We've got a customer who builds greenhouse picking lines and wants a small four-wheeled, battery-driven robot to carry full crates from the pickers to the store. They'll sell it as part of their own lines and add their own radio handset and guidance, so we supply the carrier with a 2.4 GHz link and a few M8 points low on the sides for their attachments. Think 200 a year.

It runs in 800 mm aisles, so keep it under 680 mm wide and 950 mm long, and it has to turn round in 1.3 m at the aisle's end. Payload is 50 kg, normally one harvest crate of 460 x 320 x 278 mm, with its base 650 to 900 mm above the floor so nobody stoops. Below that they want two shelves for punnets up to 130 mm high. It should do at least 0.55 m/s, climb and hold on a 15% ramp fully loaded, clear 80 mm under the belly, and run three hours of picking rounds on a charge from their 24 V chargers. Aim for 90 kg empty. The place is damp, with drips and splashes but no jet washing. People will lean on its edge (500 N) and shove the top of the controls (250 N), and the crate must stay put in a 0.5 g jolt.

The emergency stop has to work even if the software hangs, a power cut must leave it braked, and one person must be able to push it away when it's dead. We're a sheet-metal and machining shop: no moulds or castings for this one, and remember our tumbler takes nothing longer than 300 mm.

The designer's answer:

**What the aisle and its end ask**

The aisle sets the width and the 1.3 m turn sets the steering. With car-type steering at 35 degrees of lock on a 445 mm wheelbase, the outer front corner sweeps a circle of about 2.3 m. So the robot skid-steers: the left and right wheels run at different speeds, and it turns about its own middle. The deck's corners then sweep 2 x √(426² + 305²) = 1,050 mm.

Skidding sets the drive torque. I take 152 kg gross, or 1,490 N, and a friction of 0.7. The tyres slide at an angle set by wheelbase and track, so each side pushes 0.7 x 745 x 445/√(445² + 490²) = 351 N. At a tyre radius of 165 mm that is 58 N m a side. A 600 mm wheelbase would ask 15% more. The ramp needs only 152 x 9.81 x 0.148 = 221 N for the whole robot, plus rolling drag.

**One gearmotor for two wheels**

Four wheel motors would add two gearmotors of 5.2 kg each, with their drivers and brakes. Instead, one 24 V, 350 W motor a side drives both wheels through a 30:1 worm gearbox and two 06B chains, 14 to 38 teeth.

The gearbox gives 1.1 x 30 x 0.69 = 23 N m rated, 45 N m peak and about 30 N m from rest. The turn asks 58 x 14/38 = 21 N m, or 22 with chain losses. At a friction of 0.8 it asks 25, a short overload. Without the chain stage the wheels would need 58 N m against a peak of 45. Speed is 3,000/30 x 14/38 = 37 rpm, or 0.64 m/s.

The worm turns the drive through a right angle, which the hull needs. From output to encoder the gearmotor is 264 mm long, and half the hull is 172 mm inside. The motors therefore lie lengthwise.

**Axles that are pushed sideways**

The bought wheels are 13 x 5.00-6. Each sits on a 25 mm C45 stub axle in two UCF205 units, 105 mm apart. These units align themselves, so one alone could not hold an overhung wheel. The outer unit is bolted to the hull wall and the inner one to a 4 mm rail, with the sprocket between them. A collar on the axle and the bearings' grub screws take the side thrust. A lip seal on a hardened sleeve keeps water out of the hull.

The most stressed shaft is the gearbox output. If one chain takes the full 45 N m it pulls 45/0.0214 = 2.1 kN, and the farther chain runs 45 mm outside the gearbox. That bends the 18 mm shaft to about 164 MPa. Rated torque gives half of that. Torsion, the sharp step at the shaft's collar, the keyway and fatigue come on top. Its life has to be worked out before release, and may ask for a radius at the step or a stronger steel.

**Two chains tightened at once**

The output sits midway between the axles and 76.5 mm above them, so lifting it tightens both chains together. The gearmotor hangs on a 5 mm plate with slots, raised by two jack screws and clamped by four M8 bolts. A lift of 15 mm adds 5.3 mm to each centre distance, which takes up about 1.4% of chain stretch. The jack screws stand under a 396 x 316 mm opening in the deck.

**Stopping, holding and pushing**

Each motor carries a 0.5 N m spring-applied brake. Through 81:1 the pair gives 2 x 0.5 x 81/0.165 = 490 N at the tyres, over twice what the ramp asks. The brakes close when power goes.

A worm drive can't be pushed, so each gearbox has a dog clutch. One rod across the hull pulls both clutches, by a red knob behind a hand hole in the right skirt. While the knob is out there is no brake. Pulling it must therefore set a sprung hand brake on the wheels of both sides, which can stop the full robot as it rolls down the ramp, not merely hold its 221 N, and opens only while the person pushing holds its lever. Its torque, its place on each side and the linkage to knob and lever have to be worked out.

The control box has a stop button on each side. The robot leaves only 190 mm of the aisle free, so nobody could walk round it to a single one. The two are in series, and each has two contacts. One cuts the contactor's coil and the brakes; the other cuts the drivers' enable loop. Neither cut relies on software.

**Batteries against the crate**

The crate's centre is 181 mm behind the middle, just ahead of the rear axle. Two 12 V, 35 Ah lead batteries, 20.4 kg together, lie low at the front to balance it. They ride in a drawer behind a screwed door, and a drawer connector mates as it slides home. Half the charge is 420 Wh, which is three hours at my estimate of 140 W. The drivers are limited to 38 A each, 76 A together, under an 80 A main fuse.

**A sheet body that keeps drips out**

At 200 a year, laser-cut and bent sheet needs no tools of its own. The hull, deck and box are aluminium 5052. In steel of the same gauge they would weigh nearly three times as much. The hull is 350 mm wide and fits between the tyres. The deck is one blank with skirts and wheel arches.

Joints are closed by die-cut foam. Under the deck's flat top, the box, the door and the end panel it is 2.5 mm thick, squeezed to 1.5 mm, where the sheet meets the heads of the rivet nuts, so a screw can't crush it. A 20 x 6 mm bar stiffens the deck at the front edge of its opening, where the gaskets of lid and box push it down.

The two box covers are 289 mm long and go through the tumbler. The larger outer sheets have their edges brushed, except the drive lid. The lid, the rails, the battery drawer, the electronics plate and the frames under the box covers are too long to tumble as well, and their brushing isn't in the model yet.

**The rack is also the lid**

Three stainless trays are joined by four 22 x 1.5 mm posts. In a 0.5 g jolt each post takes 61 N at 355 mm, or 22 N m and 47 MPa. The shelves are 178 mm apart, which leaves 153 mm over the rims. A rubber mat holds the crate.

The rack's frame is welded to the lid of the deck opening. Four M8 screws from above release both, and the drives lie open.

**Cables**

Leads pass from hull to control box through three sealing grommets. The motor and signal leads are clipped along the middle, away from the chains. Battery leads are 10 mm² and motor leads 4 mm².

**Order of assembly and service**

1. Weld and coat the hull, deck, box and rack frame.
2. Build each rail on the bench with its inner bearings and gearmotor, lower it in and screw it to the floor from below.
3. Slide the axles in from outside through their sprockets, join the chains and set them.
4. Fit the release rod, chain guards and tie bars, then the deck and control box.
5. Slide in the battery drawer, then fit the rack and the wheels.

The battery drawer comes out after six door screws and two of its own.

**Check against the brief**

- Width: met, 610 mm. Length: 863 mm over the door's vents, but open until the scanners are in. They must add less than 87 mm in all, and even small ones are about 80 mm deep, so the rear one must be sunk into the hull, behind the axles; its view is then to be checked.
- Turning in 1.3 m: 1.05 m about the middle; to be tested loaded, since the turning centre moves.
- Payload of 50 kg: posts and motors are sized for it; the output shafts' life is open, as above, and the trays are to be tested.
- Crate base: met, 776 mm. Punnets: met, 153 mm clear.
- Speed: met, 0.64 m/s at rated motor speed.
- Ramp: met by torque and brakes; grip on wet ground to be tested.
- Clearance: met unloaded, 90 mm under the screw heads, which leaves 10 mm for the tyres' squash; that is to be measured with the full load.
- Three hours: open; half the charge only just covers it at the estimated 140 W, and the scanners' draw comes on top. So the batteries must be larger, or be run down further at the cost of their life; the true draw is to be tested.
- 24 V charging: an 8 A socket is fitted; the match with their chargers is to be tested.
- Mass: missed, about 102 kg by estimate, and more with the hand brake, the scanners and any larger batteries. Batteries, wheels and axles, with their bearings and hubs, make up about half of it. Could you accept this? Lithium batteries would save the most, but they cost more, balance the crate less and may not suit the chargers.
- Splashes: to be tested. Between screws the sheets give and the foam is squeezed less.
- 500 N on the deck's edge: 105 mm outside the deck's screws it gives 53 N m, about 117 MPa if 300 mm of deck shares it; to be tested.
- 250 N on the box, and the crate in a 0.5 g jolt: to be tested. The mat needs a friction of 0.5. The loaded robot's own wheels lift at 0.38 g, so a long jolt could tip it: the customer must say how long it lasts, and the tipping has to be worked out.
- Stop without software, brakes on loss of power: met by the circuit while the knob is in; with it out, this waits for the hand brake.
- Pushing by one person: missed. With the knob out it rolls, but nothing holds it on a slope until the hand brake is worked out; effort to be tested.
- Radio link: fitted. The aerial is on the right and the box shades it to the left, so range is to be tested there.
- M8 points: met, three a side.
- No moulds or castings: met. Tumbler limit: open until the lid and the long inner sheets are brushed too.

Three hazards remain. Two are the released robot on a slope and the loaded one tipping in a long jolt, as above. The third is that nothing on the robot senses people or obstacles, and that can't be left to the customer's guidance: each end needs a safety scanner that opens the stop circuit. Its range has to be worked out from the loaded stopping distance, and it will raise the price.

The model below still lacks the hand brake and the scanners. Please don't release it until both are in, the output shafts' life and the tipping are worked out, the other points left open above are closed, and the mass is either accepted or brought down.

design.py (build123d, millimetres) builds the pieces and their assembly, and ends with product, the parts list, where each made piece names the folder of its shop programs. Its other words: bodies: what moves as one, the first standing still; joins: how the copies of a body hold; joints: a tree, each at 0 in the pose drawn; holds_by: the pair that keeps a setting, or hand, or load; flexible: thin and springy; stops: copies that meet at the end of a range; couples: gears, screws, belts and cables; rolls: how it runs on the floor; cables: drawn only; order: each copy with the way it comes from, and how far; show: about six seconds of the product at work; along: threaded on before the wire is fixed; prop: only held or worked on; carries: the load of its use; yearly: how many are made in a year; spec: the ratings, loads, sizes and flows of such a product; drives: what moves each axis; tools: tool points with their payload; unit: two parts of one bought reducer or screw. Part 1 of 4:

FILE: design.py
"""Greenhouse four-wheel mobile platform: a skid-steered crate carrier. The control box is at the front (-x); left is -y."""

import math

from build123d import *


# Wheels
TYRE_D, TYRE_W = 330, 120
LUGS, LUG_H, LUG_W, LUG_SWEEP = 18, 7, 24, 30  # on each half of the tread
WHEELBASE, TRACK = 445, 490
AXLE_Z = TYRE_D / 2
RIM_D, BEAD_D, RIM_W, RIM_T, WELL_R = 175, 152, 89, 2.5, 65  # rim 3.50-6
VALVE_TURN, VALVE_Z, VALVE_LEAN = 62, 25, 35
STUD_PCD, STUD_L = 100, 19  # four M10 wheel studs

# Sheet: thickness and inner bend radius
THIN, THIN_R = 2, 3
HULL_T, HULL_R = 3, 4
RAIL_T, RAIL_R = 4, 5
GASKET_T, GASKET_GAP = 2.5, 1.5  # self-adhesive foam, free and squeezed down to the heads of the rivet nuts
COVER_FOAM, COVER_GAP = 3, 2  # the same under the box's covers, which stand on standoffs
LID_FOAM, LID_GAP, LID_FOAM_W = 4, 2.5, 8  # the same under the lid, which stands on sleeves; narrow, so that it doesn't lift the lid's ends
EAVE_FOAM, EAVE_GAP, EAVE_LIP = 6, 4, 14  # the same under the deck's slopes, and the lip that presses it
SEAM = 0.4
EDGE_BREAK, SHORT_EDGE, SMALL_HOLE = 0.3, 12, 50  # on the outer sheets, whose blanks are too large or thin to tumble and are brushed; the nuts' holes stay sharp
CLEAR = {3: 3.4, 4: 4.5, 6: 6.6, 8: 9, 10: 11}
CLINCH = {4: (5.4, 7.9, 2), 6: (8.7, 11, 4), 8: (10.5, 12.7, 5.5), 10: (14, 17.4, 6.7)}  # shank, body, height
RIVET_NUT_HOLE, RIVET_NUT_T, RIVET_NUT_HEAD = {5: 7, 6: 9, 8: 11}, {5: 1, 6: 1.5, 8: 1.5}, {5: 10, 6: 13, 8: 16}  # hole, head's thickness and diameter
STANDOFF_D = {3: 4.2, 4: 7.1}
CONTROL_HOLE, KEYWAY_W, KEYWAY_REACH = 22.3, 3.2, 12.95  # IEC 60947-5-1 panel hole
HEAD_HOLE = {6: 12, 8: 15}  # lets a screw's head into a tube

# Deck
DECK_Y, DECK_Z, DECK_X, TIP_X, SLOPE = 305, 386, 340, 426, 48
SKIRT_Z, ARCH_R = 272, 202
DECK_SCREWS_X, PLATE_SCREW_X = (-300, -75, 240), -165
GROMMET_X, GROMMETS_Y, GROMMET_HOLE = -215, (-13, -133, 125), 30
MAIN_D, MOTOR_LEAD_D, SIGNAL_D, WIRE_D = 7, 4.5, 4, 2.5  # cables of 10 and 4 mm2, multicore of 0.25 mm2, and 1 mm2
LAY, MAIN_LAY = 2.3, 6  # half the pitch of the cables in a bundle, and of the two battery leads
LID_X, LID, LID_OPENING, LID_EAR, LID_LIP = 112, (440, 360), (396, 316), 30, 20  # over the drives, as the floor of the rack's frame
STIFFENER_X, STIFFENER_L = LID_X - LID_OPENING[0] / 2 - 10, 330  # under the opening's front edge, from the tray bearers' flat bar

# Hull
HULL_X, HULL_Y, FLOOR_Z, CHIN_X, CHIN_Z = 419, 175, 95, 385, 128
WALL_Y = HULL_Y - HULL_T
FLANGE_X, FLANGE_Y, FLANGE_BOLT_Y = 325, 208, 190
FLANGE_Z = DECK_Z - HULL_T - GASKET_GAP
SIDE_BOLTS = ((-402, 142), (0, 134), (402, 142))  # M8 points for attachments, closed by bolts
VENT_X, VENT_Z = -45, 353  # the outlets for the batteries' gas, behind the skirts
HATCH_Z, HATCH = 207, (260, 92)
PANEL, PANEL_PITCH = (344, 146), (300, 120)
NAME_W, NAME_H, NAME_T = 170, 95, 1
DOOR_Y, DOOR_Z, SILL_Z, DOOR_SCREW_Y, DOOR_SCREWS_Z = 150, 92, 102, 161, (110, 190, 270)  # the battery door, at the front
JAMB_X = HULL_X - HULL_T - GASKET_GAP
INLET_Y, INLET_Z = 125, 130  # the air's way in, through the door

# Axle line, as distances from the middle plane
AXLE_D, AXLE_HOLE, COLLAR_D, FIT = 25, 42, 32, 0.02  # 25 h7
UCF_A, UCF_E, UCF_G, UCF_HUB, UCF_MID, UCF_TOP = 95, 70, 14, 27, 16, 35.8  # bearing unit UCF205
UCF_SEAT, UCF_RING_D, UCF_RING_L = 52, 33.7, 34.1
UCF_RECESS, UCF_RECESS_H, SPIGOT_D, SPIGOT_H = 74.6, 3.2, 74.55, 2  # the housing's centring recess, and the seal holder's spigot in it
RACE_D, RACE_L = 30, 30  # the hardened sleeve on which the seal runs
CIRCLIP_D, CIRCLIP_T, CIRCLIP_SLOT, CIRCLIP_EDGE, CIRCLIP_PLAY = 23.9, 1.2, 1.3, 2.2, 0.7  # DIN 471 25 x 1.2
HOLDER_T, SEAL_D, SEAL_W, SEAL_SEAT, HOLDER_BORE, SEAL_LEAD = 10, 40, 7, 9, 34, 0.5  # lip seal 30 x 40 x 7
O_RING_D, O_RING_CORD, GROOVE_W, GROOVE_DEEP = 50, 2, 2.7, 1.5  # between holder and wall
RAIL_Y, RAIL_Z = 112, 296
RAIL_TABS_X, TAB_W, FOOT_W, TAB_Y, TAB_SCREW_Y = (-339, -120, 120, 339), 36, 44, 152, 138
NOSE_X, NOSE_Z = 406, 176  # the tab at a rail's end, to which the battery tray is screwed
NOTCH_W, NOTCH_Z = 74, 200
OUTER_Y = HULL_Y + HOLDER_T
CIRCLIP_Y = RAIL_Y - UCF_TOP - CIRCLIP_PLAY - CIRCLIP_SLOT
INNER_END_Y = CIRCLIP_Y - CIRCLIP_EDGE
GRUBS = (-60, 60)  # a bearing's two grub screws
COLLAR_Y = OUTER_Y + UCF_TOP
HUB_Y, HUB_L, HUB_D, HUB_PILOT, HUB_FLANGE_D, HUB_FLANGE_T, HUB_WINDOW = 224, 32, 46, 54, 122, 6, 24
HUB_FACE = TRACK / 2 - RIM_T - HUB_Y
HUB_WASHER_D, END_WASHER_T, HUB_CHAMFER = 44, 4, 0.8
DRAW = 0.5  # a shaft ends this far inside what its end screw clamps
AXLE_KEY = (8, 7, 25, 4, 3.3)  # DIN 6885: width, height, length, depth in shaft, depth in hub
OUTPUT_KEY = (6, 6, 32, 3.5, 2.8)  # DIN 6885
BRAKE_KEY = (2, 2, 6, 1.2, 1)  # DIN 6885
END_THREAD, END_DRILL, END_CHAMFER, TAP_DRILL = 25, 30, 1, {3: 2.5, 6: 5, 8: 6.8, 10: 8.5}  # the shafts' ends

# Chain drive ISO 606 06B-1
PITCH, ROLLER, LINKS, TOOTH_W = 9.525, 6.35, 76, 5.3
LINK_H, LINK_WIDTHS, PIN_D, PIN_L = 8.26, (5.72, 8.53, 10.7), 3.28, 13.5
DRIVE_TEETH, AXLE_TEETH = 14, 38
DRIVE_HUB_D, DRIVE_L, AXLE_HUB_D, BORE_LEAD = 31, 21, 50, 0.8
AXLE_HUB_L = DRIVE_L + TOOTH_W
RACE_Y = COLLAR_Y - UCF_RING_L - RACE_L  # the sleeve's end is the axle sprocket's shoulder
FRONT_CHAIN_Y = RACE_Y - TOOTH_W / 2  # on the right side, and changed over on the left; the connecting links' clips face each other
REAR_CHAIN_Y = FRONT_CHAIN_Y - DRIVE_L
SPROCKET_KEY_Y = (REAR_CHAIN_Y + FRONT_CHAIN_Y) / 2
SET_SCREW_Z = DRIVE_L / 2
DOG_D, DOG_L, DOG_SCREW_L, DIMPLE_D, DIMPLE_DEEP = 4, 3, 16, 4.5, 2.5  # a dog-point screw stands in a dimple of the axle, so that the sprocket cannot walk
OUTPUT_Z = AXLE_Z + 76.5

# Gearmotor: a mobility drive, with a worm gearbox size 040, a freewheel clutch and an 80 mm motor
WORM_RATIO, WORM_RISE, GEAR_SIDE, GEAR_FACE, GEAR_HUB, GEAR_PILOT, GEAR_PCD, GEAR_BORE = 30, 40, 31, 36.5, 39, 60, 75, 18
MOTOR_D, MOTOR_X, MOTOR_L, TAIL_D, TAIL_END_D, TAIL_FLAT = 80, 70, 145, 6, 5, 2
TERMINAL_X, TERMINAL_BOX = 196, (28, 30, 24)
BRAKE_D, BRAKE_L, BRAKE_PCD, BRAKE_DISC, BRAKE_PLATE, BRAKE_GAP = 46, 25, 40, 4, 2.5, 0.1
BRAKE_HUB_D, BRAKE_HUB_L, BRAKE_SLEEVE = 10.5, 8, 5
ENCODER_PLATE_D, ENCODER_PLATE_T, ENCODER_D, ENCODER_L, ENCODER_EARS = 58, 4, 30, 20, 46
MOUNT_T, MOUNT_R, MOUNT_X, MOUNT_Z, MOUNT_HEAD = 5, 7, 78, 136, 47
MOUNT_BOLTS = [(x, z) for x in (-62, 62) for z in (166, 218)]
SLACKEN, TAKE_UP, SLOT_W = 4, 15, 10  # the plate's travel down and up; the slots' width lets both chains come equally tight
JACK_X, JACK_L, EAR_W, EAR_Z = 47, 45, 26, 314  # the plate hangs by two ears on two jack screws, which stand on the rail
GEAR_Y = RAIL_Y - MOUNT_T - GEAR_FACE
OUTPUT_SEAT_D, OUTPUT_COLLAR_D, OUTPUT_WASHER_D = 18, 26, 28
OUTPUT_SEAT_Y = REAR_CHAIN_Y + TOOTH_W / 2 - DRIVE_L
OUTPUT_END_Y = FRONT_CHAIN_Y + TOOTH_W / 2
GUARD_Y, GUARD_LIP, GUARD_L = 169, 16, 260
GUARD_X = (RAIL_TABS_X[2] + RAIL_TABS_X[3]) / 2

# Freewheel release
SHIFT_Z, SHIFT_D, SHIFT_END, SHIFT_TRAVEL = 62, 8, 12, 10  # a gearbox's shift rod, above its output
PIN_SHOULDER, PIN_SHOULDER_L, PIN_THREAD_L, PIN_HOLE = 6, 50, 9.5, 6.2  # shoulder screw ISO 7379 6 x 50, M5
ROD_D, ROD_Z, ROD_ENDS, ROD_HOLE, ROD_THREAD, ROD_DRILL = 12, 348, (-197, 270), 18, 15, 19
KNOB_D, KNOB_H, KNOB_STUD, HAND_HOLE, HAND_HOLE_Z = 32, 24, 12, (90, 52), 343  # in a hand hole of the right skirt
SHIFT_ENDS = (GEAR_SIDE + SHIFT_END / 2, -GEAR_SIDE - SHIFT_TRAVEL - SHIFT_END / 2)
PINS_Y = (GEAR_Y + SHIFT_ENDS[0], -GEAR_Y + SHIFT_ENDS[1])

# Batteries, in a tray that slides out through the door
BATTERY = (195, 130, 155)  # the case of a 12 V 35 Ah block of size U1
BATTERY_POLES, POLE_D, POLE_H, POLE_THREAD = (75, 42), 18, 12, 8
MAIN_FUSE, FUSE_TONGUE = (50, 21, 14), 1.5
BEARER, BEARER_L, BEARER_Y, GUIDE_L, GUIDE_PLAY, GUIDE_LEAD = (20, 6), 335, 50, 190, 0.5, 60  # flat bar
PAN_Z, PAN_PLAY, PAN_LIP, PAN_H, PAN_BACK = FLOOR_Z + HULL_T + BEARER[1], 2, 24, 86, 7.5
JOINT_X = PAN_PLAY + BATTERY[1] - NOSE_X  # where the two batteries meet
PAN_END_X, PAN_WIDE, PAN_NARROW = JOINT_X + BATTERY[0] + PAN_BACK, BATTERY[0] / 2 + PAN_PLAY, BATTERY[1] / 2 + PAN_PLAY
BATTERY_PLACES = ((JOINT_X + BATTERY[0] / 2, 180), (JOINT_X - BATTERY[1] / 2, 90))  # x and turn
LINER_L, LINER_W, LINER_T, LINER_Z = 100, 15, 3, 16
PAD_L, PAD_W, PAD_T = 110, 20, 10
STRAP_W, STRAP_T = 25, 1.5
DOCK_Y, DOCK_Z, DOCK_BODY, DOCK_NOSE, DOCK_HOLES, DOCK_GAP = -40, 135, (48, 24, 20), (26, 14, 14), 36, 1  # the tray's connector
BRACKET_W, BRACKET_FOOT = 60, 30
SOCKET_X = PAN_END_X + THIN + 2 * DOCK_BODY[2] + DOCK_GAP
TUBE, TUBE_WALL, TUBE_R = 25, 2, 2.5  # all square tube
BAR_L, BAR_Z = 304, RAIL_Z + THIN
CLIP_Y, CLIP_D, CLIP_REACH, CLIP_BAND = 16, 13, 14.5, 1.4

# Control box
BOX_TOP_Z, BOX_FRONT_X, BOX_BACK_X, BOX_Y, BOX_TOE_Z = 682, -301, -125, 280, 364
BOX_FRONT_LEAN, BOX_BACK_LEAN, BOX_SIDE_LEAN = 11, 2, 9.5
BOX_SEAM_Z = BOX_TOP_Z - 25  # the front is butt-welded on here and dressed flush
BOX_FOOT_Z = DECK_Z + GASKET_GAP
BOX_FOOT_X, BOX_FOOT_Y, BOX_BOLTS_X, BOX_BOLT_Y = (-325, -124), 246, (-295, -225, -155), 260
COVER_Z, COVER_INSET, COVER_SCREW_INSET, WINDOW_INSET = 394, 3, 17, 30
CONTROLS_X, CONTROLS_PITCH, CONTROL_ROWS_Z = -226, 78, (584, 518, 464)

# Electronics plate; places are (across from right to left, height)
PLATE_X, PLATE_Y, PLATE_TOP_Z, PLATE_FOOT_X = -143, 203, 650, -180
DRIVERS, DRIVER, DRIVER_HOLES, DRIVER_POLES = ((-5, 490), (115, 490)), (110, 76, 30), (98, 60), (27, 9, -9, -27)
CONTACTOR, FUSE, BUS_FUSE, MINUS_BAR, UNIT_HOLES = (-125, 500), (-125, 600), (-125, 555), (-95, 425), 76
BOARD_AT, BOARD, BOARD_CORNER, BOARD_HOLES, STANDOFF_L = (55, 595), (150, 90, 1.6), 3, (140, 80), 12
SOCKETS = {"Supply": (-62, 26), "Contactor": (-64, -8), "Charger": (-64, -22), "Receiver": (-26, 36),  # on the board
           "Right driver": (-51, -36), "Right brake": (-30, -36), "Right encoder": (-11, -36), "Left encoder": (11, -36), "Left brake": (30, -36), "Left driver": (51, -36),
           "Right stop": (12, 36), "Right stop enable": (-8, 36), "Stop": (38, 34), "Stop enable": (55, 36), "Key": (64, 22), "Meter": (64, 8), "Start button": (50, -18), "Mode button": (64, -18)}

# Rack
RACK_X, POST_PITCH, POST_D, POST_WALL = 181, (398, 480), 22, 1.5
PLUG_L, PLUG_D, PLUG_CHAMFER = 16, POST_D - 2 * POST_WALL - 0.2, 1.5  # the chamfer takes the TIG bead, which is dressed flush
TRAY_T, TRAY_R, TRAY_FLOOR, TRAY_H, TRAY_FLARE, TRAY_PITCH = 1.5, 2, (436, 518), 23, 55, 178
FRAME_Z = DECK_Z + LID_GAP + HULL_T
SLEEVE_D, SLEEVE_HOLE, SLEEVE_L = 14, 14.2, LID_GAP + HULL_T + TUBE  # the frame stands on four sleeves, through which it is screwed down from above
TRAY_Z = FRAME_Z + TUBE
POST_L = 2 * TRAY_PITCH - TRAY_T
CROSS_L, WEDGE_L, WEDGE_GAP, RACK_BOLTS_X = 528, 45, 1, (RACK_X - 120, RACK_X + 120)
POST_WASHER_W = 20
MAT, MAT_T = (350, 490), 1.5  # under the crate
CRATE, CRATE_ROWS, CRATE_ROW, CRATE_COLUMN = (320, 460, 278), 6, 41, 78

UP = (Align.CENTER, Align.CENTER, Align.MIN)
DOWN = (Align.CENTER, Align.CENTER, Align.MAX)
BOTH = (-1, 1)
FLIP = Rot(180, 0, 0)


def sin(angle):
    return math.sin(math.radians(angle))


def cos(angle):
    return math.cos(math.radians(angle))


def tan(angle):
    return math.tan(math.radians(angle))


def grid(across, along):
    return [(i * across / 2, j * along / 2) for i in BOTH for j in BOTH]


def border(across, along):
    """The corners of a rectangle, then the middles of its sides: first of those that run across."""
    return grid(across, along) + [(0, s * along / 2) for s in BOTH] + [(s * across / 2, 0) for s in BOTH]


def ring(diameter, count, start=0):
    return [(diameter / 2 * cos(start + 360 * k / count), diameter / 2 * sin(start + 360 * k / count)) for k in range(count)]


def slope_z(x, below=0):
    """Height of the deck's slope at x, or of a plane that lies so far below its face."""
    return DECK_Z - (abs(x) - DECK_X) * tan(SLOPE) - below / cos(SLOPE)


def side_plane(y):
    """An upright plane along the robot, with x and z as its coordinates."""
    return Plane.XZ.offset(-y)


def folded(t, r, *panels):
    """Sheet metal from flat panels, each given by its sharp corners. The first runs anticlockwise, with the metal behind it.
    Each further one is a flange: its first two corners lie on an edge of an earlier panel, where a bend of inner radius r joins them."""
    panels = [[Vector(p) for p in corners] for corners in panels]
    faces = [Face(Wire.make_polygon(corners)) for corners in panels]
    normals, bends = [faces[0].normal_at()], []
    for k, (a, b, *_) in enumerate(panels[1:], 1):
        j = next(j for j in range(k) if all(abs((p - panels[j][0]).dot(normals[j])) < 1e-4 for p in (a, b)) and abs(normals[j].dot(faces[k].normal_at())) < 0.999)
        along, length = (b - a).normalized(), (b - a).length
        ways = [along.cross(faces[i].normal_at()) for i in (j, k)]
        inward, outward = (w * math.copysign(1, w.dot(faces[i].center() - a)) for w, i in zip(ways, (j, k)))
        angle, pivot = outward.get_angle(-inward), outward.cross(inward).normalized()
        normals.append(normals[j].rotate(Axis((0, 0, 0), pivot), angle))
        reach = r if outward.dot(normals[j]) > 0 else -r - t
        back = abs(reach) * tan(angle / 2)
        edge = [(p - a).dot(along) for p in panels[j] if abs((p - a).dot(inward)) < back]
        ends = ((-t / 2, min(edge) < -3 * t), (length + t / 2, max(edge) > length + 3 * t))
        start, stop = (s if inside else s + way * 8 * t for (s, inside), way in zip(ends, BOTH))
        for i, way in ((j, inward), (k, outward)):
            plane = Plane(a, x_dir=along, z_dir=along.cross(way))
            with BuildSketch(plane, mode=Mode.PRIVATE) as cut:
                with Locations(((start + stop) / 2, 0)):
                    Rectangle(stop - start, 2 * back)
                for s, inside in ends:
                    if inside and i == j:  # bend relief
                        with Locations((s, 0)):
                            SlotOverall(2 * (back + 1.5 * t), t, rotation=90)
            faces[i] = (faces[i] - cut.sketch).face()
        bends.append((j, k, a + inward * back, a + outward * back, along, Axis(a + inward * back + normals[j] * reach, pivot), angle))
    solids = [Solid.extrude(face, -normal * t) for face, normal in zip(faces, normals)]
    for j, k, first, second, along, axis, angle in bends:
        spans = [[(Vector(v) - p).dot(along) for v in faces[i].vertices() if (Vector(v) - p).cross(along).length < 1e-4] for i, p in ((j, first), (k, second))]
        own = (min(spans[1]), max(spans[1]))
        a, b = first + along * max(min(spans[0]), own[0]), first + along * min(max(spans[0]), own[1])
        solids.append(Solid.revolve(Face(Wire.make_polygon([a, b, b - normals[j] * t, a - normals[j] * t])), angle, axis))
    with BuildPart() as sheet:
        add(solids)
    return sheet.part


def brushed(sheet, edge, seam_z=None, shortest=SHORT_EDGE):
    """A sheet piece with the cut edges of both its sides broken by so much; with 0 it is as the laser leaves it. A butt seam at the height seam_z stays square."""
    # The brush rounds the edges; they are drawn as chamfers, and the short ones are left out
    with BuildPart() as piece:
        add(sheet)
        faces, beside = piece.faces().sort_by(SortBy.AREA), {}
        for face in faces:
            for e in face.edges():
                beside.setdefault(e, []).append(face)
        smooth = lambda e: beside[e][0].normal_at(e @ 0.5).dot(beside[e][-1].normal_at(e @ 0.5)) > 0.9999
        sides = [faces[-1], [face for face in faces if face.normal_at().dot(faces[-1].normal_at()) < -0.999][-1]]
        for face in sides:  # on through the bends, to every flange
            sides += [other for e in face.outer_wire().edges() if smooth(e) for other in beside[e] if other not in sides]
        rims = [wire for face in sides for wire in [face.outer_wire(), *[w for w in face.inner_wires() if w.length > math.pi * SMALL_HOLE]]]
        seam = lambda e: seam_z is not None and all(abs(v.Z - seam_z) < THIN for v in e.vertices())
        if edge:
            chamfer([e for wire in rims for e in wire.edges() if e.length > shortest and not smooth(e) and not seam(e)], edge)
    return piece.part


def turned(*profile):
    """A solid of revolution about z, from corners (radius, height)."""
    with BuildPart() as solid:
        with BuildSketch(Plane.XZ):
            Polygon(*profile, align=None)
        revolve(axis=Axis.Z)
    return solid.part


def square_tube(length):
    """A length of the square tube, centred, along x."""
    with BuildPart() as tube:
        with BuildSketch(Plane.YZ):
            RectangleRounded(TUBE, TUBE, TUBE_R)
            RectangleRounded(TUBE - 2 * TUBE_WALL, TUBE - 2 * TUBE_WALL, TUBE_R - TUBE_WALL, mode=Mode.SUBTRACT)
        extrude(amount=length / 2, both=True)
    return tube.part


# ---- Hull

AXLES_X = (-WHEELBASE / 2, WHEELBASE / 2)
BEARING_BOLTS = [(x + u, AXLE_Z + v) for x in AXLES_X for u, v in grid(UCF_E, UCF_E)]
FLANGE_SCREWS = [(x, s * FLANGE_BOLT_Y) for x in (*DECK_SCREWS_X, PLATE_SCREW_X) for s in BOTH]
RACK_BOLTS = [(x, s * FLANGE_BOLT_Y) for s in BOTH for x in RACK_BOLTS_X]
BOX_BOLTS = [(x, s * BOX_BOLT_Y) for s in BOTH for x in BOX_BOLTS_X]
TABS = [(x, y) for y in (TAB_SCREW_Y, -TAB_SCREW_Y) for x in RAIL_TABS_X]
DOOR_SCREWS = [(s * DOOR_SCREW_Y, z) for s in BOTH for z in DOOR_SCREWS_Z]
FLOOR_X = CHIN_X - HULL_T * sin(math.degrees(math.atan2(CHIN_Z - FLOOR_Z, HULL_X - CHIN_X)))
EAVE_Z = slope_z(HULL_X, HULL_T + EAVE_GAP)
JAMB_Z = slope_z(JAMB_X, HULL_T + EAVE_GAP)
HATCH_SCREWS = border(*PANEL_PITCH)[:6]
DOCK_SCREWS = [(DOCK_Y + s * DOCK_HOLES / 2, DOCK_Z) for s in BOTH]


def keyed_hole():
    """A panel hole with the keyway that keeps its device from turning."""
    with BuildSketch() as hole:
        Circle(CONTROL_HOLE / 2)
        Rectangle(KEYWAY_W, KEYWAY_REACH, align=(Align.CENTER, Align.MIN))
    return hole.sketch


def head_room(d):
    return RIVET_NUT_HEAD[d] / 2 + SEAM / 2


def make_hull_tub(edge=EDGE_BREAK):
    # The bend reliefs are welded shut
    shoulder_x, front_x = HULL_X - (FLANGE_Z - EAVE_Z) / tan(SLOPE), HULL_T - JAMB_X
    wall = [(front_x, FLOOR_Z), (CHIN_X, FLOOR_Z), (HULL_X, CHIN_Z), (HULL_X, EAVE_Z), (shoulder_x, FLANGE_Z), (-shoulder_x, FLANGE_Z), (front_x, slope_z(front_x, HULL_T + EAVE_GAP))]
    seat_z = FLANGE_Z - HULL_T
    with BuildPart() as tub:
        add(folded(HULL_T, HULL_R,
                   [(x, y, FLOOR_Z) for x, y in ((front_x, -HULL_Y), (front_x, HULL_Y), (FLOOR_X, HULL_Y), (FLOOR_X, -HULL_Y))],
                   *[[(x, s * HULL_Y, z) for x, z in wall] for s in BOTH],
                   *[[(-FLANGE_X, s * HULL_Y, seat_z), (FLANGE_X, s * HULL_Y, seat_z), (FLANGE_X, s * FLANGE_Y, seat_z), (-FLANGE_X, s * FLANGE_Y, seat_z)] for s in BOTH]))
        with BuildSketch(Plane.XZ):
            with Locations(*[(x, AXLE_Z) for x in AXLES_X]):
                Circle(AXLE_HOLE / 2)
            with Locations(*BEARING_BOLTS):
                Circle(CLINCH[10][0] / 2)
            with Locations(*SIDE_BOLTS):
                Circle(CLINCH[8][0] / 2)
            with Locations((VENT_X, VENT_Z)):
                add(keyed_hole())
            with Locations((0, ROD_Z)):
                Circle(ROD_HOLE / 2)
        extrude(amount=HULL_Y, both=True, mode=Mode.SUBTRACT)
        with BuildSketch(Plane.XY.offset(seat_z)):
            with Locations(*FLANGE_SCREWS):
                Circle(RIVET_NUT_HOLE[6] / 2)
            with Locations(*RACK_BOLTS):
                Circle(RIVET_NUT_HOLE[8] / 2)
        extrude(amount=HULL_T, mode=Mode.SUBTRACT)
        with BuildSketch(Plane.XY.offset(FLOOR_Z)):  # for the rails' feet
            with Locations(*TABS):
                Circle(CLEAR[8] / 2)
        extrude(amount=HULL_T, mode=Mode.SUBTRACT)
    return brushed(tub.part, edge)


def make_end_wall(edge=EDGE_BREAK):
    lip_x, lip_z = HULL_X - EAVE_LIP * cos(SLOPE), EAVE_Z + EAVE_LIP * sin(SLOPE)
    with BuildPart() as wall:
        add(folded(HULL_T, HULL_R,
                   [(HULL_X, -WALL_Y, CHIN_Z), (HULL_X, WALL_Y, CHIN_Z), (HULL_X, WALL_Y, EAVE_Z), (HULL_X, -WALL_Y, EAVE_Z)],
                   [(HULL_X, -WALL_Y, CHIN_Z), (HULL_X, WALL_Y, CHIN_Z), (CHIN_X, WALL_Y, FLOOR_Z), (CHIN_X, -WALL_Y, FLOOR_Z)],
                   [(HULL_X, -WALL_Y, EAVE_Z), (HULL_X, WALL_Y, EAVE_Z), (lip_x, WALL_Y, lip_z), (lip_x, -WALL_Y, lip_z)]))
        with BuildSketch(Plane.YZ.offset(HULL_X)):
            with Locations((0, HATCH_Z)):
                RectangleRounded(*HATCH, 15)
                with Locations(*HATCH_SCREWS):
                    Circle(RIVET_NUT_HOLE[6] / 2)
        extrude(amount=-HULL_T, mode=Mode.SUBTRACT)
    return brushed(wall.part, edge)


def door_surround(inset, top, hole):
    """A sill and two jambs, with y and z as their coordinates."""
    outer, bottom = HULL_Y - inset, DOOR_Z + inset
    with BuildSketch() as surround:
        Polygon((-outer, bottom), (outer, bottom), (outer, top), (DOOR_Y, top), (DOOR_Y, SILL_Z), (-DOOR_Y, SILL_Z), (-DOOR_Y, top), (-outer, top), align=None)
        fillet(surround.vertices().filter_by_position(Axis.Y, DOOR_Z - 1, SILL_Z + 1), 5)
        with Locations(*DOOR_SCREWS):
            Circle(hole, mode=Mode.SUBTRACT)
    return surround.sketch


def make_door_frame(edge=EDGE_BREAK):
    """It has no lintel: the batteries' poles pass under nothing but the deck's foam."""
    with BuildPart() as frame:
        extrude(door_surround(0, JAMB_Z, RIVET_NUT_HOLE[6] / 2), HULL_T)
    return brushed(frame.part, edge)


def make_door_gasket():
    with BuildPart() as gasket:
        extrude(door_surround(1, EAVE_Z - 1, head_room(6)), GASKET_T / 2, both=True)
    return gasket.part


def make_battery_door(edge=EDGE_BREAK):
    """Its lip tucks under the deck's slope, between the jambs."""
    x, lip_x, lip_y, lip_z = -HULL_X, EAVE_LIP * cos(SLOPE) - HULL_X, DOOR_Y - 1, EAVE_Z + EAVE_LIP * sin(SLOPE)
    with BuildPart() as door:
        add(folded(HULL_T, HULL_R,
                   [(x, HULL_Y, DOOR_Z), (x, -HULL_Y, DOOR_Z), (x, -HULL_Y, EAVE_Z), (x, HULL_Y, EAVE_Z)],
                   [(x, -lip_y, EAVE_Z), (x, lip_y, EAVE_Z), (lip_x, lip_y, lip_z), (lip_x, -lip_y, lip_z)]))
        fillet(door.edges().filter_by(Axis.X).group_by(Axis.Z)[0], 5)
        with BuildSketch(Plane.YZ.offset(x)):
            with Locations(*DOOR_SCREWS):
                Circle(CLEAR[6] / 2)
            with Locations(*[(s * INLET_Y, INLET_Z) for s in BOTH]):
                add(keyed_hole())
        extrude(amount=HULL_T, mode=Mode.SUBTRACT)
    return brushed(door.part, edge)


def make_bearing_rail():
    """Carries two inner bearings and a gearmotor, which are fitted on the bench; it is then screwed to the hull's floor by four feet."""
    foot, low, high, jack_x = FLOOR_Z + HULL_T, NOSE_Z - TAB_W / 2, NOSE_Z + TAB_W / 2, (NOTCH_W + EAR_W) / 2
    half = [(RAIL_TABS_X[-1] + FOOT_W / 2, foot), (RAIL_TABS_X[-1] + FOOT_W / 2, low), (NOSE_X, low), (NOSE_X, high), (RAIL_TABS_X[-1] + TAB_W / 2, high), (RAIL_TABS_X[-1] + TAB_W / 2, RAIL_Z)]
    tab = lambda x, wide, z: [(x - wide / 2, RAIL_Y, z), (x + wide / 2, RAIL_Y, z), (x + wide / 2, TAB_Y, z), (x - wide / 2, TAB_Y, z)]
    with BuildPart() as rail:
        add(folded(RAIL_T, RAIL_R,
                   [(x, RAIL_Y, z) for x, z in half] + [(-x, RAIL_Y, z) for x, z in half[::-1]],
                   *[tab(x, TAB_W, RAIL_Z) for x in RAIL_TABS_X], *[tab(s * jack_x, EAR_W, RAIL_Z) for s in BOTH], *[tab(x, FOOT_W, foot) for x in RAIL_TABS_X],
                   *[[(s * NOSE_X, RAIL_Y, low), (s * NOSE_X, RAIL_Y, high), (s * NOSE_X, TAB_Y, high), (s * NOSE_X, TAB_Y, low)] for s in BOTH]))
        with BuildSketch(side_plane(RAIL_Y)):
            with Locations((0, RAIL_Z)):  # the output shaft comes down this notch
                RectangleRounded(NOTCH_W, 2 * (RAIL_Z - NOTCH_Z), 8)
            with Locations(*[(x, AXLE_Z) for x in AXLES_X]):
                Circle(AXLE_HOLE / 2)
            with Locations(*BEARING_BOLTS):
                Circle(CLINCH[10][0] / 2)
            with Locations(*MOUNT_BOLTS):
                Circle(CLINCH[8][0] / 2)
        extrude(amount=-RAIL_T, mode=Mode.SUBTRACT)
        with Locations(*[(x, TAB_SCREW_Y, RAIL_Z) for x in RAIL_TABS_X]):
            Hole(CLINCH[6][0] / 2, RAIL_T)
        with Locations(*[(x, TAB_SCREW_Y, foot) for x in RAIL_TABS_X]):
            Hole(CLINCH[8][0] / 2, RAIL_T)
        with Locations(Pos(0, TAB_SCREW_Y, NOSE_Z) * Rot(0, 90, 0)):
            Hole(CLINCH[6][0] / 2)
    return rail.part


def make_tray_bearer():
    """A runner, which carries the battery tray over the door's sill."""
    with BuildPart() as bearer:
        Box(BEARER_L, *BEARER)
    return bearer.part


def make_tray_guide():
    """Stands on edge beside the tray, and keeps it off the axles' ends; its mitred end leads the tray in."""
    half, lead = BEARER[1] / 2, BEARER[1] / 2 * tan(GUIDE_LEAD)
    with BuildPart() as guide:
        with BuildSketch():
            Polygon((lead - GUIDE_L, -half), (0, -half), (0, half), (-lead - GUIDE_L, half), align=None)
        extrude(amount=BEARER[0] / 2, both=True)
    return guide.part


def make_socket_bracket():
    floor, top, sides = FLOOR_Z + HULL_T, DOCK_Z + DOCK_BODY[1] / 2, [DOCK_Y + s * BRACKET_W / 2 for s in BOTH]
    heel = [(SOCKET_X, y, floor) for y in sides[::-1]]
    with BuildPart() as bracket:
        add(folded(HULL_T, HULL_R, heel + [(SOCKET_X, y, top) for y in sides], heel + [(SOCKET_X + BRACKET_FOOT, y, floor) for y in sides]))
        with BuildSketch(Plane.YZ.offset(SOCKET_X)):
            with Locations(*DOCK_SCREWS):
                Circle(CLINCH[4][0] / 2)
        extrude(amount=HULL_T, mode=Mode.SUBTRACT)
    return bracket.part


def pan(t, r, floor, height, flare):
    """An open tray whose floor's underside is z = 0. Its four lips rise at the angle flare, and are measured inside."""
    x, y, out = floor[0] / 2, floor[1] / 2, height / tan(flare)
    lips = [[(-x + SEAM, s * y, t), (x - SEAM, s * y, t), (x + out - SEAM, s * (y + out), t + height), (-x - out + SEAM, s * (y + out), t + height)] for s in BOTH]
    lips += [[(s * x, -y + SEAM, t), (s * x, y - SEAM, t), (s * (x + out), y + out - SEAM, t + height), (s * (x + out), -y - out + SEAM, t + height)] for s in BOTH]
    return folded(t, r, [(-x, -y, t), (x, -y, t), (x, y, t), (-x, y, t)], *lips)


def make_battery_tray():
    """A drawer for both batteries. Its high sides stand between the rear one and the axles' ends; the ears of its front are screwed to the rails."""
    z, front, back = PAN_Z + THIN, -NOSE_X, PAN_END_X
    top, ear_y, ear_z, wide, narrow = z + PAN_H, DOOR_Y - 2, NOSE_Z - TAB_W / 2, PAN_WIDE - SEAM, PAN_NARROW - SEAM
    half = [(back, PAN_NARROW), (JOINT_X, PAN_NARROW), (JOINT_X, PAN_WIDE), (front, PAN_WIDE)]
    ear = [(wide, z), (wide, ear_z), (ear_y, ear_z), (ear_y, top)]
    side = lambda start, end, y, high: [(start, y, z), (end, y, z), (end, y, z + high), (start, y, z + high)]
    with BuildPart() as drawer:
        add(folded(THIN, THIN, [(x, y, z) for x, y in half] + [(x, -y, z) for x, y in half[::-1]],
                   *[side(front + SEAM, JOINT_X, s * PAN_WIDE, PAN_LIP) for s in BOTH], *[side(JOINT_X + 4 * THIN, back - SEAM, s * PAN_NARROW, PAN_H) for s in BOTH],
                   [(front, -wide, z)] + [(front, y, h) for y, h in ear] + [(front, -y, h) for y, h in ear[:0:-1]],
                   [(back, -narrow, z), (back, narrow, z), (back, narrow, top), (back, -narrow, top)]))
        with BuildSketch(Plane.YZ.offset(front)):
            with Locations(*[(s * TAB_SCREW_Y, NOSE_Z) for s in BOTH]):
                Circle(CLEAR[6] / 2 + SEAM / 2)
        extrude(amount=-THIN, mode=Mode.SUBTRACT)
        with BuildSketch(Plane.YZ.offset(back)):
            with Locations(*DOCK_SCREWS):
                Circle(CLINCH[4][0] / 2)
        extrude(amount=THIN, mode=Mode.SUBTRACT)
    return drawer.part


def make_battery_liner():
    with BuildPart() as liner:
        Box(LINER_L, LINER_W, LINER_T, align=UP)
    return liner.part


def make_end_panel(edge=EDGE_BREAK):
    with BuildPart() as cover:
        with BuildSketch():
            RectangleRounded(*PANEL, 5)
            with Locations(*HATCH_SCREWS):
                Circle(CLEAR[6] / 2, mode=Mode.SUBTRACT)
        extrude(amount=HULL_T)
    return brushed(cover.part, edge)


def make_end_gasket():
    with BuildPart() as gasket:
        with BuildSketch():
            RectangleRounded(PANEL[0] - 2, PANEL[1] - 2, 4)
            RectangleRounded(*HATCH, 15, mode=Mode.SUBTRACT)
            with Locations(*HATCH_SCREWS):
                Circle(head_room(6), mode=Mode.SUBTRACT)
        extrude(amount=GASKET_T / 2, both=True)
    return gasket.part


def make_name_plate(edge=EDGE_BREAK):
    with BuildPart() as plate:
        with BuildSketch():
            RectangleRounded(NAME_W, NAME_H, 4)
        extrude(amount=NAME_T)
    return brushed(plate.part, edge)


# ---- Deck

def make_deck(edge=EDGE_BREAK):
    """Top, two slopes and six skirts in one blank."""
    # The four mitres are drawn open, as they come off the brake; they are then welded shut and dressed
    tip_z = slope_z(TIP_X)
    mitre = lambda z, way: DECK_X - (DECK_Z - z) * tan(SLOPE / 2) + way * SEAM
    skirt = [(-mitre(DECK_Z, -1), DECK_Z), (mitre(DECK_Z, -1), DECK_Z), (mitre(SKIRT_Z, -1), SKIRT_Z), (-mitre(SKIRT_Z, -1), SKIRT_Z)]
    root_x, blunt = DECK_X + SEAM * 2, 8
    heel = (TIP_X - blunt * sin(SLOPE), tip_z - blunt * cos(SLOPE))
    wing = [(root_x, slope_z(root_x)), (TIP_X, tip_z), heel, (mitre(tip_z + blunt, 1), tip_z + blunt)]
    with BuildPart() as deck:
        add(folded(HULL_T, HULL_R,
                   [(-DECK_X, -DECK_Y, DECK_Z), (DECK_X, -DECK_Y, DECK_Z), (DECK_X, DECK_Y, DECK_Z), (-DECK_X, DECK_Y, DECK_Z)],
                   *[[(e * DECK_X, -DECK_Y, DECK_Z), (e * DECK_X, DECK_Y, DECK_Z), (e * TIP_X, DECK_Y, tip_z), (e * TIP_X, -DECK_Y, tip_z)] for e in BOTH],
                   *[[(x, s * DECK_Y, z) for x, z in skirt] for s in BOTH],
                   *[[(e * x, s * DECK_Y, z) for x, z in wing] for e in BOTH for s in BOTH]))
        with BuildSketch(Plane.XZ):  # wheel arches
            with Locations(*[(x, AXLE_Z) for x in AXLES_X]):
                Circle(ARCH_R)
        extrude(amount=DECK_Y, both=True, mode=Mode.SUBTRACT)
        with BuildSketch(side_plane(DECK_Y)):  # for the hand that pulls the freewheel knob
            with Locations((0, HAND_HOLE_Z)):
                SlotOverall(*HAND_HOLE)
        extrude(amount=HULL_T, mode=Mode.SUBTRACT)
        with BuildSketch(Plane.XY.offset(DECK_Z)):
            with Locations(*FLANGE_SCREWS):
                Circle(CLEAR[6] / 2)
            with Locations(*RACK_BOLTS):
                Circle(CLEAR[8] / 2)
            with Locations(*BOX_BOLTS):
                Circle(RIVET_NUT_HOLE[6] / 2)
            with Locations(*[(GROMMET_X, y) for y in GROMMETS_Y]):
                Circle(GROMMET_HOLE / 2)
            with Locations((LID_X, 0)):
                RectangleRounded(*LID_OPENING, 15)
        extrude(amount=-HULL_T, mode=Mode.SUBTRACT)
    return brushed(deck.part, edge, shortest=HULL_R + HULL_T)  # also round the bends' ends at the mitres


def make_deck_stiffener():
    """Is stitch-welded on edge under the deck, and holds it up against the gaskets of the lid and the box."""
    with BuildPart() as stiffener:
        Box(STIFFENER_L, BEARER[1], BEARER[0])
    return stiffener.part


def make_drive_lid():
    """Is welded under the rack's frame, and lifts off with it: four screws open the way to the gearmotors, the chains and the jack screws."""
    z, front, back = DECK_Z + LID_GAP, LID_X - LID[0] / 2, LID_X + LID[0] / 2 + HULL_T + HULL_R
    half, lip = LID[1] / 2, FLANGE_BOLT_Y - TUBE
    with BuildPart() as lid:
        add(folded(HULL_T, HULL_R, [(front, -half, z), (front, half, z), (back, half, z), (back, -half, z)],
                   [(back, -lip, z), (back, lip, z), (back, lip, z + LID_LIP), (back, -lip, z + LID_LIP)]))
        with BuildSketch(Plane.XY.offset(z)):
            with Locations(*RACK_BOLTS):
                RectangleRounded(LID_EAR, LID_EAR, 4)
        extrude(amount=HULL_T)
        with Locations(*[(x, y, z) for x, y in RACK_BOLTS]):
            Hole(SLEEVE_HOLE / 2)
        fillet(lid.edges().filter_by(Axis.Z).group_by(Axis.X)[0], 5)
    return lid.part


def make_lid_gasket():
    with BuildPart() as gasket:
        with BuildSketch():
            RectangleRounded(*[size + 2 * LID_FOAM_W for size in LID_OPENING], 15 + LID_FOAM_W)
            RectangleRounded(*LID_OPENING, 15, mode=Mode.SUBTRACT)
        extrude(amount=LID_FOAM / 2, both=True)
    return gasket.part


def make_deck_gasket():
    with BuildPart() as gasket:
        with BuildSketch():
            RectangleRounded(2 * (DECK_X - HULL_R), 2 * (FLANGE_Y - FLANGE_BOLT_Y), 1)
            with Locations(*[(x, 0) for x, y in FLANGE_SCREWS if y > 0]):
                Circle(head_room(6), mode=Mode.SUBTRACT)
            with Locations(*[(x, 0) for x in RACK_BOLTS_X]):
                Circle(head_room(8), mode=Mode.SUBTRACT)
        extrude(amount=GASKET_T / 2, both=True)
    return gasket.part


def make_slope_gasket():
    """Closes the hull's end under the deck's slope; x runs down the slope from the bend."""
    # A bead of sealant joins its two ends to the deck gaskets
    start, end, wide = HULL_R, (TIP_X - DECK_X) / cos(SLOPE), 18
    with BuildPart() as gasket:
        with BuildSketch():
            with Locations(((start + end) / 2, 0)):
                RectangleRounded(end - start, HULL_Y + WALL_Y + wide, 3)
            RectangleRounded(2 * (end - wide), HULL_Y + WALL_Y - wide, 8, mode=Mode.SUBTRACT)
        extrude(amount=-EAVE_FOAM)
    return gasket.part


# ---- Drive. Round pieces have z along their axis and the key at +x.

def key_seat(diameter, key, z):
    """The room for a parallel key whose middle lies at z."""
    with BuildPart() as seat:
        with BuildSketch(Plane.YZ.offset(diameter / 2 - key[3])):
            with Locations((0, z)):
                SlotOverall(key[2], key[0], rotation=90)
        extrude(amount=key[1])
    return seat.part


def keyed_bore(diameter, key):
    with BuildSketch() as bore:
        Circle(diameter / 2)
        Rectangle(diameter / 2 + key[4], key[0], align=(Align.MIN, Align.CENTER))
    return bore.sketch


def shaft(steps, thread):
    """A stepped shaft from rows (diameter, from, to), with a chamfer and a tapped centre hole at both ends."""
    start, end, core = steps[0][1], steps[-1][2], TAP_DRILL[thread]
    with BuildPart() as part:
        for diameter, low, high in steps:
            with Locations((0, 0, low)):
                Cylinder(diameter / 2, high - low, align=UP)
        chamfer(part.edges().group_by(Axis.Z)[0] + part.edges().group_by(Axis.Z)[-1], END_CHAMFER)
        hole = turned((0, 0), (thread / 2 + END_CHAMFER, 0), (thread / 2, END_CHAMFER / tan(30)), (thread / 2, END_THREAD), (core / 2, END_THREAD), (core / 2, END_DRILL), (0, END_DRILL + core / 2 / tan(59)))
        with Locations(Pos(0, 0, start), Pos(0, 0, end) * FLIP):
            add(hole, mode=Mode.SUBTRACT)
    return part.part


AXLE_STEPS = ((AXLE_D - FIT, INNER_END_Y, COLLAR_Y), (COLLAR_D, COLLAR_Y, HUB_Y), (AXLE_D - FIT, HUB_Y, HUB_Y + HUB_L - DRAW))
AXLE_KEYS_Y = (SPROCKET_KEY_Y, HUB_Y + HUB_L / 2)
OUTPUT_STEPS = ((GEAR_BORE - FIT, GEAR_Y - GEAR_HUB + DRAW, GEAR_Y + GEAR_HUB), (OUTPUT_COLLAR_D, GEAR_Y + GEAR_HUB, OUTPUT_SEAT_Y), (OUTPUT_SEAT_D - FIT, OUTPUT_SEAT_Y, OUTPUT_END_Y - DRAW))
OUTPUT_KEYS = ((GEAR_BORE, GEAR_Y + OUTPUT_KEY[2] / 2), (OUTPUT_SEAT_D, OUTPUT_SEAT_Y + DRIVE_L))
STUDS, HUB_WINDOWS = ring(STUD_PCD, 4), ring((HUB_FLANGE_D + HUB_PILOT) / 2, 4, 45)


def make_axle():
    groove = make_washer(CIRCLIP_D, COLLAR_D, CIRCLIP_SLOT)
    dimple = turned((0, 0), (DIMPLE_D / 2, 0), (DIMPLE_D / 2, DIMPLE_DEEP), (0, DIMPLE_DEEP + DIMPLE_D / 2 / tan(59)))
    with BuildPart() as axle:
        add(shaft(AXLE_STEPS, 10))
        for y in AXLE_KEYS_Y:
            add(key_seat(AXLE_D, AXLE_KEY, y), mode=Mode.SUBTRACT)
        with Locations((0, 0, CIRCLIP_Y)):
            add(groove, mode=Mode.SUBTRACT)
        with Locations(*[Pos(0, s * AXLE_D / 2, SPROCKET_KEY_Y) * Rot(90 * s, 0, 0) for s in BOTH]):  # one for a front sprocket, one for a rear one
            add(dimple, mode=Mode.SUBTRACT)
    return axle.part


def make_output_shaft():
    with BuildPart() as output:
        add(shaft(OUTPUT_STEPS, 8))
        for diameter, y in OUTPUT_KEYS:
            add(key_seat(diameter, OUTPUT_KEY, y), mode=Mode.SUBTRACT)
    return output.part


def make_hub():
    with BuildPart() as hub:
        Cylinder(HUB_D / 2, HUB_FACE, align=UP)
        with Locations((0, 0, HUB_FACE)):
            Cylinder(HUB_FLANGE_D / 2, HUB_FLANGE_T, align=DOWN)
            Cylinder(HUB_PILOT / 2, HUB_L - HUB_FACE, align=UP)
        Hole(AXLE_D / 2)
        chamfer(hub.edges().group_by(Axis.Z)[0] + hub.edges().group_by(Axis.Z)[-1], HUB_CHAMFER)
        with BuildSketch():
            add(keyed_bore(AXLE_D, AXLE_KEY))
            with Locations(*STUDS):
                Circle(CLEAR[10] / 2)
            with Locations(*HUB_WINDOWS):
                Circle(HUB_WINDOW / 2)
        extrude(amount=HUB_L, mode=Mode.SUBTRACT)
    return hub.part


def end_washer(diameter, screw):
    with BuildPart() as washer:
        Cylinder(diameter / 2, END_WASHER_T, align=UP)
        Hole(CLEAR[screw] / 2)
    return washer.part


def make_hub_washer():
    return end_washer(HUB_WASHER_D, 10)


def make_output_washer():
    return end_washer(OUTPUT_WASHER_D, 8)


def holder_plate(thick):
    with BuildPart() as plate:
        with BuildSketch():
            RectangleRounded(UCF_A, UCF_A, (UCF_A - UCF_E) / 2)
            Circle(HOLDER_BORE / 2, mode=Mode.SUBTRACT)
            with GridLocations(UCF_E, UCF_E, 2, 2):
                Circle(CLEAR[10] / 2, mode=Mode.SUBTRACT)
        extrude(amount=thick)
    return plate.part


def make_seal_holder():
    """Its spigot stands in the bearing's recess, and so centres the seal on the axle."""
    with BuildPart() as holder:
        add(holder_plate(HOLDER_T))
        Cylinder(SPIGOT_D / 2, HOLDER_T + SPIGOT_H, align=UP)
        chamfer(holder.edges().group_by(Axis.Z)[-1], SEAL_LEAD)
        Hole(HOLDER_BORE / 2)
        with Locations((0, 0, HOLDER_T + SPIGOT_H)):  # 40 H8 for the lip seal
            CounterSinkHole(SEAL_D / 2, SEAL_D / 2 + SEAL_LEAD, SEAL_SEAT, counter_sink_angle=90)
        with BuildSketch():  # the O-ring's groove
            Circle(O_RING_D / 2 + GROOVE_W)
            Circle(O_RING_D / 2, mode=Mode.SUBTRACT)
        extrude(amount=GROOVE_DEEP, mode=Mode.SUBTRACT)
    return holder.part


def make_motor_plate():
    inner, outer = JACK_X - EAR_W / 2, JACK_X + EAR_W / 2
    half = [(MOUNT_X, MOUNT_Z), (MOUNT_X, OUTPUT_Z), (outer, OUTPUT_Z + MOUNT_X - outer), (outer, EAR_Z), (inner, EAR_Z), (inner, OUTPUT_Z + MOUNT_HEAD)]
    with BuildPart() as plate:
        add(folded(MOUNT_T, MOUNT_R, [(-x, RAIL_Y - MOUNT_T, z) for x, z in half[::-1]] + [(x, RAIL_Y - MOUNT_T, z) for x, z in half],
                   *[[(s * x, y, EAR_Z) for x, y in ((inner, RAIL_Y - MOUNT_T), (outer, RAIL_Y - MOUNT_T), (outer, TAB_Y), (inner, TAB_Y))] for s in BOTH]))
        with BuildSketch(side_plane(RAIL_Y)):
            with Locations((0, OUTPUT_Z)):  # the gearbox's pilot and face holes
                Circle(GEAR_PILOT / 2 + SEAM / 2)
                with PolarLocations(GEAR_PCD / 2, 4, start_angle=45):
                    Circle(CLEAR[6] / 2)
            with Locations(*[(x, z + (SLACKEN - TAKE_UP) / 2) for x, z in MOUNT_BOLTS]):
                SlotCenterToCenter(SLACKEN + TAKE_UP, SLOT_W, rotation=90)
        extrude(amount=MOUNT_T, mode=Mode.SUBTRACT)
        with Locations(*[(s * JACK_X, TAB_SCREW_Y, EAR_Z) for s in BOTH]):
            Hole(CLINCH[8][0] / 2, MOUNT_T)
    return plate.part


def make_release_rod():
    """Lies across the hull, and pulls both gearboxes' clutches out. Their pins slide in its cross holes when the chains are set."""
    start, end = ROD_ENDS
    core = TAP_DRILL[6] / 2
    tapped = turned((0, 0), (3, 0), (3, ROD_THREAD), (core, ROD_THREAD), (core, ROD_DRILL), (0, ROD_DRILL + core / tan(59)))
    with BuildPart() as rod:
        with Locations((0, 0, start)):
            Cylinder(ROD_D / 2, end - start, align=UP)
        chamfer(rod.edges().filter_by(GeomType.CIRCLE), END_CHAMFER)
        with Locations(*[Pos(0, 0, y) * Rot(0, 90, 0) for y in PINS_Y]):
            Hole(PIN_HOLE / 2)
        with Locations(Pos(0, 0, end) * FLIP):  # M6 for the knob
            add(tapped, mode=Mode.SUBTRACT)
    return rod.part


def make_encoder_plate():
    with BuildPart() as plate:
        with BuildSketch():
            Circle(ENCODER_PLATE_D / 2)
            Circle(TAIL_D / 2 + 4, mode=Mode.SUBTRACT)
            with Locations(*ring(BRAKE_PCD, 3, 90)):
                Circle(CLEAR[3] / 2, mode=Mode.SUBTRACT)
            with Locations(*ring(ENCODER_EARS, 2)):  # M3
                Circle(1.5, mode=Mode.SUBTRACT)
        extrude(amount=ENCODER_PLATE_T)
    return plate.part

def make_chain_guard():
    """Lies over one axle's sprocket. The chains are oiled and joined in the gap between two guards."""
    end = GUARD_L / 2
    with BuildPart() as guard:
        add(folded(THIN, THIN_R,
                   [(-end, RAIL_Y, RAIL_Z), (-end, GUARD_Y, RAIL_Z), (end, GUARD_Y, RAIL_Z), (end, RAIL_Y, RAIL_Z)],
                   [(-end, GUARD_Y, RAIL_Z), (end, GUARD_Y, RAIL_Z), (end, GUARD_Y, RAIL_Z + GUARD_LIP), (-end, GUARD_Y, RAIL_Z + GUARD_LIP)]))
        with Locations(*[(x - GUARD_X, TAB_SCREW_Y, RAIL_Z) for x in RAIL_TABS_X[2:]]):
            Hole(CLEAR[6] / 2, THIN)
    return guard.part


def make_battery_bar():
    """Ties the two rails together, clear above the batteries' way."""
    with BuildPart() as bar:
        add(square_tube(BAR_L))
        with Locations(*[(s * TAB_SCREW_Y, 0, 0) for s in BOTH]):
            Hole(CLEAR[6] / 2)
        with Locations(*[(s * TAB_SCREW_Y, 0, TUBE / 2) for s in BOTH]):
            Hole(HEAD_HOLE[6] / 2, TUBE_WALL)
        with Locations(*[(s * (CLIP_Y + CLIP_REACH), 0, TUBE / 2) for s in BOTH]):  # for the cable clips' rivet nuts
            Hole(RIVET_NUT_HOLE[5] / 2, TUBE_WALL)
    return bar.part


def make_battery_pad():
    with BuildPart() as pad:
        Box(PAD_L, PAD_W, PAD_T, align=DOWN)
    return pad.part


# ---- Control box

def box_front(z, inset=0):
    return BOX_FRONT_X - (BOX_TOP_Z - z) * tan(BOX_FRONT_LEAN) + inset / cos(BOX_FRONT_LEAN)


def box_back(z, inset=0):
    return BOX_BACK_X + (BOX_TOP_Z - z) * tan(BOX_BACK_LEAN) - inset / cos(BOX_BACK_LEAN)


def box_half(z, inset=0):
    return BOX_Y - (z - DECK_Z) * tan(BOX_SIDE_LEAN) - inset / cos(BOX_SIDE_LEAN)


def box_plane(side, depth=0):
    """A plane so far behind the box's left (-1) or right (1) face, with x and the way up the face as its coordinates."""
    plane = Plane((0, side * BOX_Y, DECK_Z), x_dir=(1, 0, 0), z_dir=(0, -cos(BOX_SIDE_LEAN), -side * sin(BOX_SIDE_LEAN)))
    return plane.offset(side * depth)


def up_face(z):
    return (z - DECK_Z) / cos(BOX_SIDE_LEAN)


def box_corners(inset):
    """Corners of the side face, so far inside its edges."""
    low, high = COVER_Z + inset - COVER_INSET, BOX_TOP_Z - inset
    return [(box_front(low, inset), up_face(low)), (box_back(low, inset), up_face(low)), (box_back(high, inset), up_face(high)), (box_front(high, inset), up_face(high))]


def box_outline(inset, radius):
    with BuildSketch() as outline:
        Polygon(*box_corners(inset), align=None)
        fillet(outline.vertices(), radius)
    return outline.sketch


SCREW_CORNERS = box_corners(COVER_SCREW_INSET)
COVER_SCREWS = SCREW_CORNERS + [tuple((p + q) / 2 for p, q in zip(SCREW_CORNERS[i], SCREW_CORNERS[j])) for i, j in ((0, 1), (1, 2), (2, 3), (3, 0))]
STOP_AT, KEY_AT = [(CONTROLS_X + s * CONTROLS_PITCH / 2, up_face(CONTROL_ROWS_Z[0])) for s in BOTH]
METER_AT = (CONTROLS_X, up_face(CONTROL_ROWS_Z[1]))
BUTTONS_AT = [(CONTROLS_X + s * CONTROLS_PITCH / 2, up_face(CONTROL_ROWS_Z[2])) for s in BOTH]
RECEIVER_AT, ISOLATOR_AT, CHARGE_AT = (CONTROLS_X + 30, up_face(580)), (CONTROLS_X - 20, up_face(530)), (CONTROLS_X - 40, up_face(464))
VENTS_AT = [(CONTROLS_X + s * 30, up_face(632)) for s in BOTH]


def box_edge(face, z):
    return [(face(z), -box_half(z), z), (face(z), box_half(z), z)]


def make_box_hood(edge=EDGE_BREAK):
    front, back = box_edge(box_front, BOX_TOP_Z), box_edge(box_back, BOX_TOP_Z)
    hood = folded(THIN, THIN_R, [front[0], *back, front[1]], front + box_edge(box_front, BOX_SEAM_Z)[::-1], back + box_edge(box_back, BOX_FOOT_Z)[::-1])
    return brushed(hood, edge, BOX_SEAM_Z)


def make_box_front(edge=EDGE_BREAK):
    front = folded(THIN, THIN_R, box_edge(box_front, BOX_SEAM_Z) + box_edge(box_front, BOX_TOE_Z)[::-1])
    return brushed(front, edge, BOX_SEAM_Z)


def box_side(side):
    """The frame that closes one side of the hood and carries a cover; its foot is bolted to the deck."""
    depth, top_z, toe_z, corner = THIN + COVER_GAP, BOX_TOP_Z - THIN, BOX_TOE_Z + 2, THIN_R + 1
    outline = [(box_front(toe_z, THIN), toe_z), (-DECK_X - 1, BOX_FOOT_Z), (box_back(BOX_FOOT_Z, THIN), BOX_FOOT_Z), (box_back(top_z - corner, THIN), top_z - corner),
               (box_back(top_z, THIN) - corner, top_z), (box_front(top_z, THIN) + corner, top_z), (box_front(top_z - corner, THIN), top_z - corner)]
    heel_y = side * box_half(BOX_FOOT_Z, depth)
    with BuildPart() as frame:
        add(folded(THIN, THIN_R, [(x, side * box_half(z, depth), z) for x, z in outline[::-side]],
                   [(x, y, BOX_FOOT_Z) for y, xs in ((heel_y, BOX_FOOT_X), (side * BOX_FOOT_Y, BOX_FOOT_X[::-1])) for x in xs]))
        with BuildSketch(box_plane(side, depth)):
            add(box_outline(WINDOW_INSET, 12))
            with Locations(*COVER_SCREWS):
                Circle(STANDOFF_D[4] / 2)
        extrude(amount=THIN, both=True, mode=Mode.SUBTRACT)
        with Locations(*[(x, side * BOX_BOLT_Y, BOX_FOOT_Z) for x in BOX_BOLTS_X]):
            Hole(CLEAR[6] / 2, THIN)
    return frame.part


def make_left_box_side():
    return box_side(-1)


def make_right_box_side():
    with BuildPart() as frame:
        add(mirror(box_side(-1), Plane.XZ, mode=Mode.PRIVATE))
    return frame.part


def make_foot_gasket():
    """Lies under the box's feet and its back wall. The front overhangs the deck's slope, and stays open there as a drain."""
    front, back, wide = -DECK_X + HULL_R, box_back(BOX_FOOT_Z) + 1, 14
    with BuildPart() as gasket:
        with BuildSketch():
            with Locations(((front + back) / 2, 0)):
                RectangleRounded(back - front, 2 * BOX_Y - 2, 3)
            with Locations((front, 0)):
                RectangleRounded(2 * (back - front - wide), 2 * BOX_FOOT_Y, 8, mode=Mode.SUBTRACT)
            with Locations(*BOX_BOLTS):
                Circle(head_room(6), mode=Mode.SUBTRACT)
        extrude(amount=GASKET_T / 2, both=True)
    return gasket.part


def box_cover(keyed, plain):
    with BuildPart() as cover:
        with BuildSketch():
            add(box_outline(COVER_INSET, 4))
            with Locations(*COVER_SCREWS):
                Circle(CLEAR[4] / 2, mode=Mode.SUBTRACT)
            with Locations(*keyed):
                add(keyed_hole(), mode=Mode.SUBTRACT)
            with Locations(*plain):
                Circle(CONTROL_HOLE / 2, mode=Mode.SUBTRACT)
        extrude(amount=THIN)
    return cover.part


def make_control_panel():
    return box_cover([STOP_AT, KEY_AT, METER_AT], BUTTONS_AT)


def make_service_cover():
    return box_cover([STOP_AT, ISOLATOR_AT, CHARGE_AT, *VENTS_AT], [RECEIVER_AT])


def make_box_gasket():
    with BuildPart() as gasket:
        with BuildSketch():
            add(box_outline(COVER_INSET + 1, 4))
            add(box_outline(WINDOW_INSET, 12), mode=Mode.SUBTRACT)
            with Locations(*COVER_SCREWS):
                Circle(STANDOFF_D[4] / 2 + SEAM, mode=Mode.SUBTRACT)
        extrude(amount=COVER_FOAM / 2, both=True)
    return gasket.part


PLATE = Plane((PLATE_X, 0, 0), x_dir=(0, -1, 0), z_dir=(-1, 0, 0))
DRIVER_SCREWS = [(u + du, v + dv) for u, v in DRIVERS for du, dv in grid(*DRIVER_HOLES)]
UNIT_SCREWS = [(u + s * UNIT_HOLES / 2, v) for u, v in (CONTACTOR, FUSE, BUS_FUSE, MINUS_BAR) for s in BOTH]
BOARD_SCREWS = [(BOARD_AT[0] + du, BOARD_AT[1] + dv) for du, dv in grid(*BOARD_HOLES)]
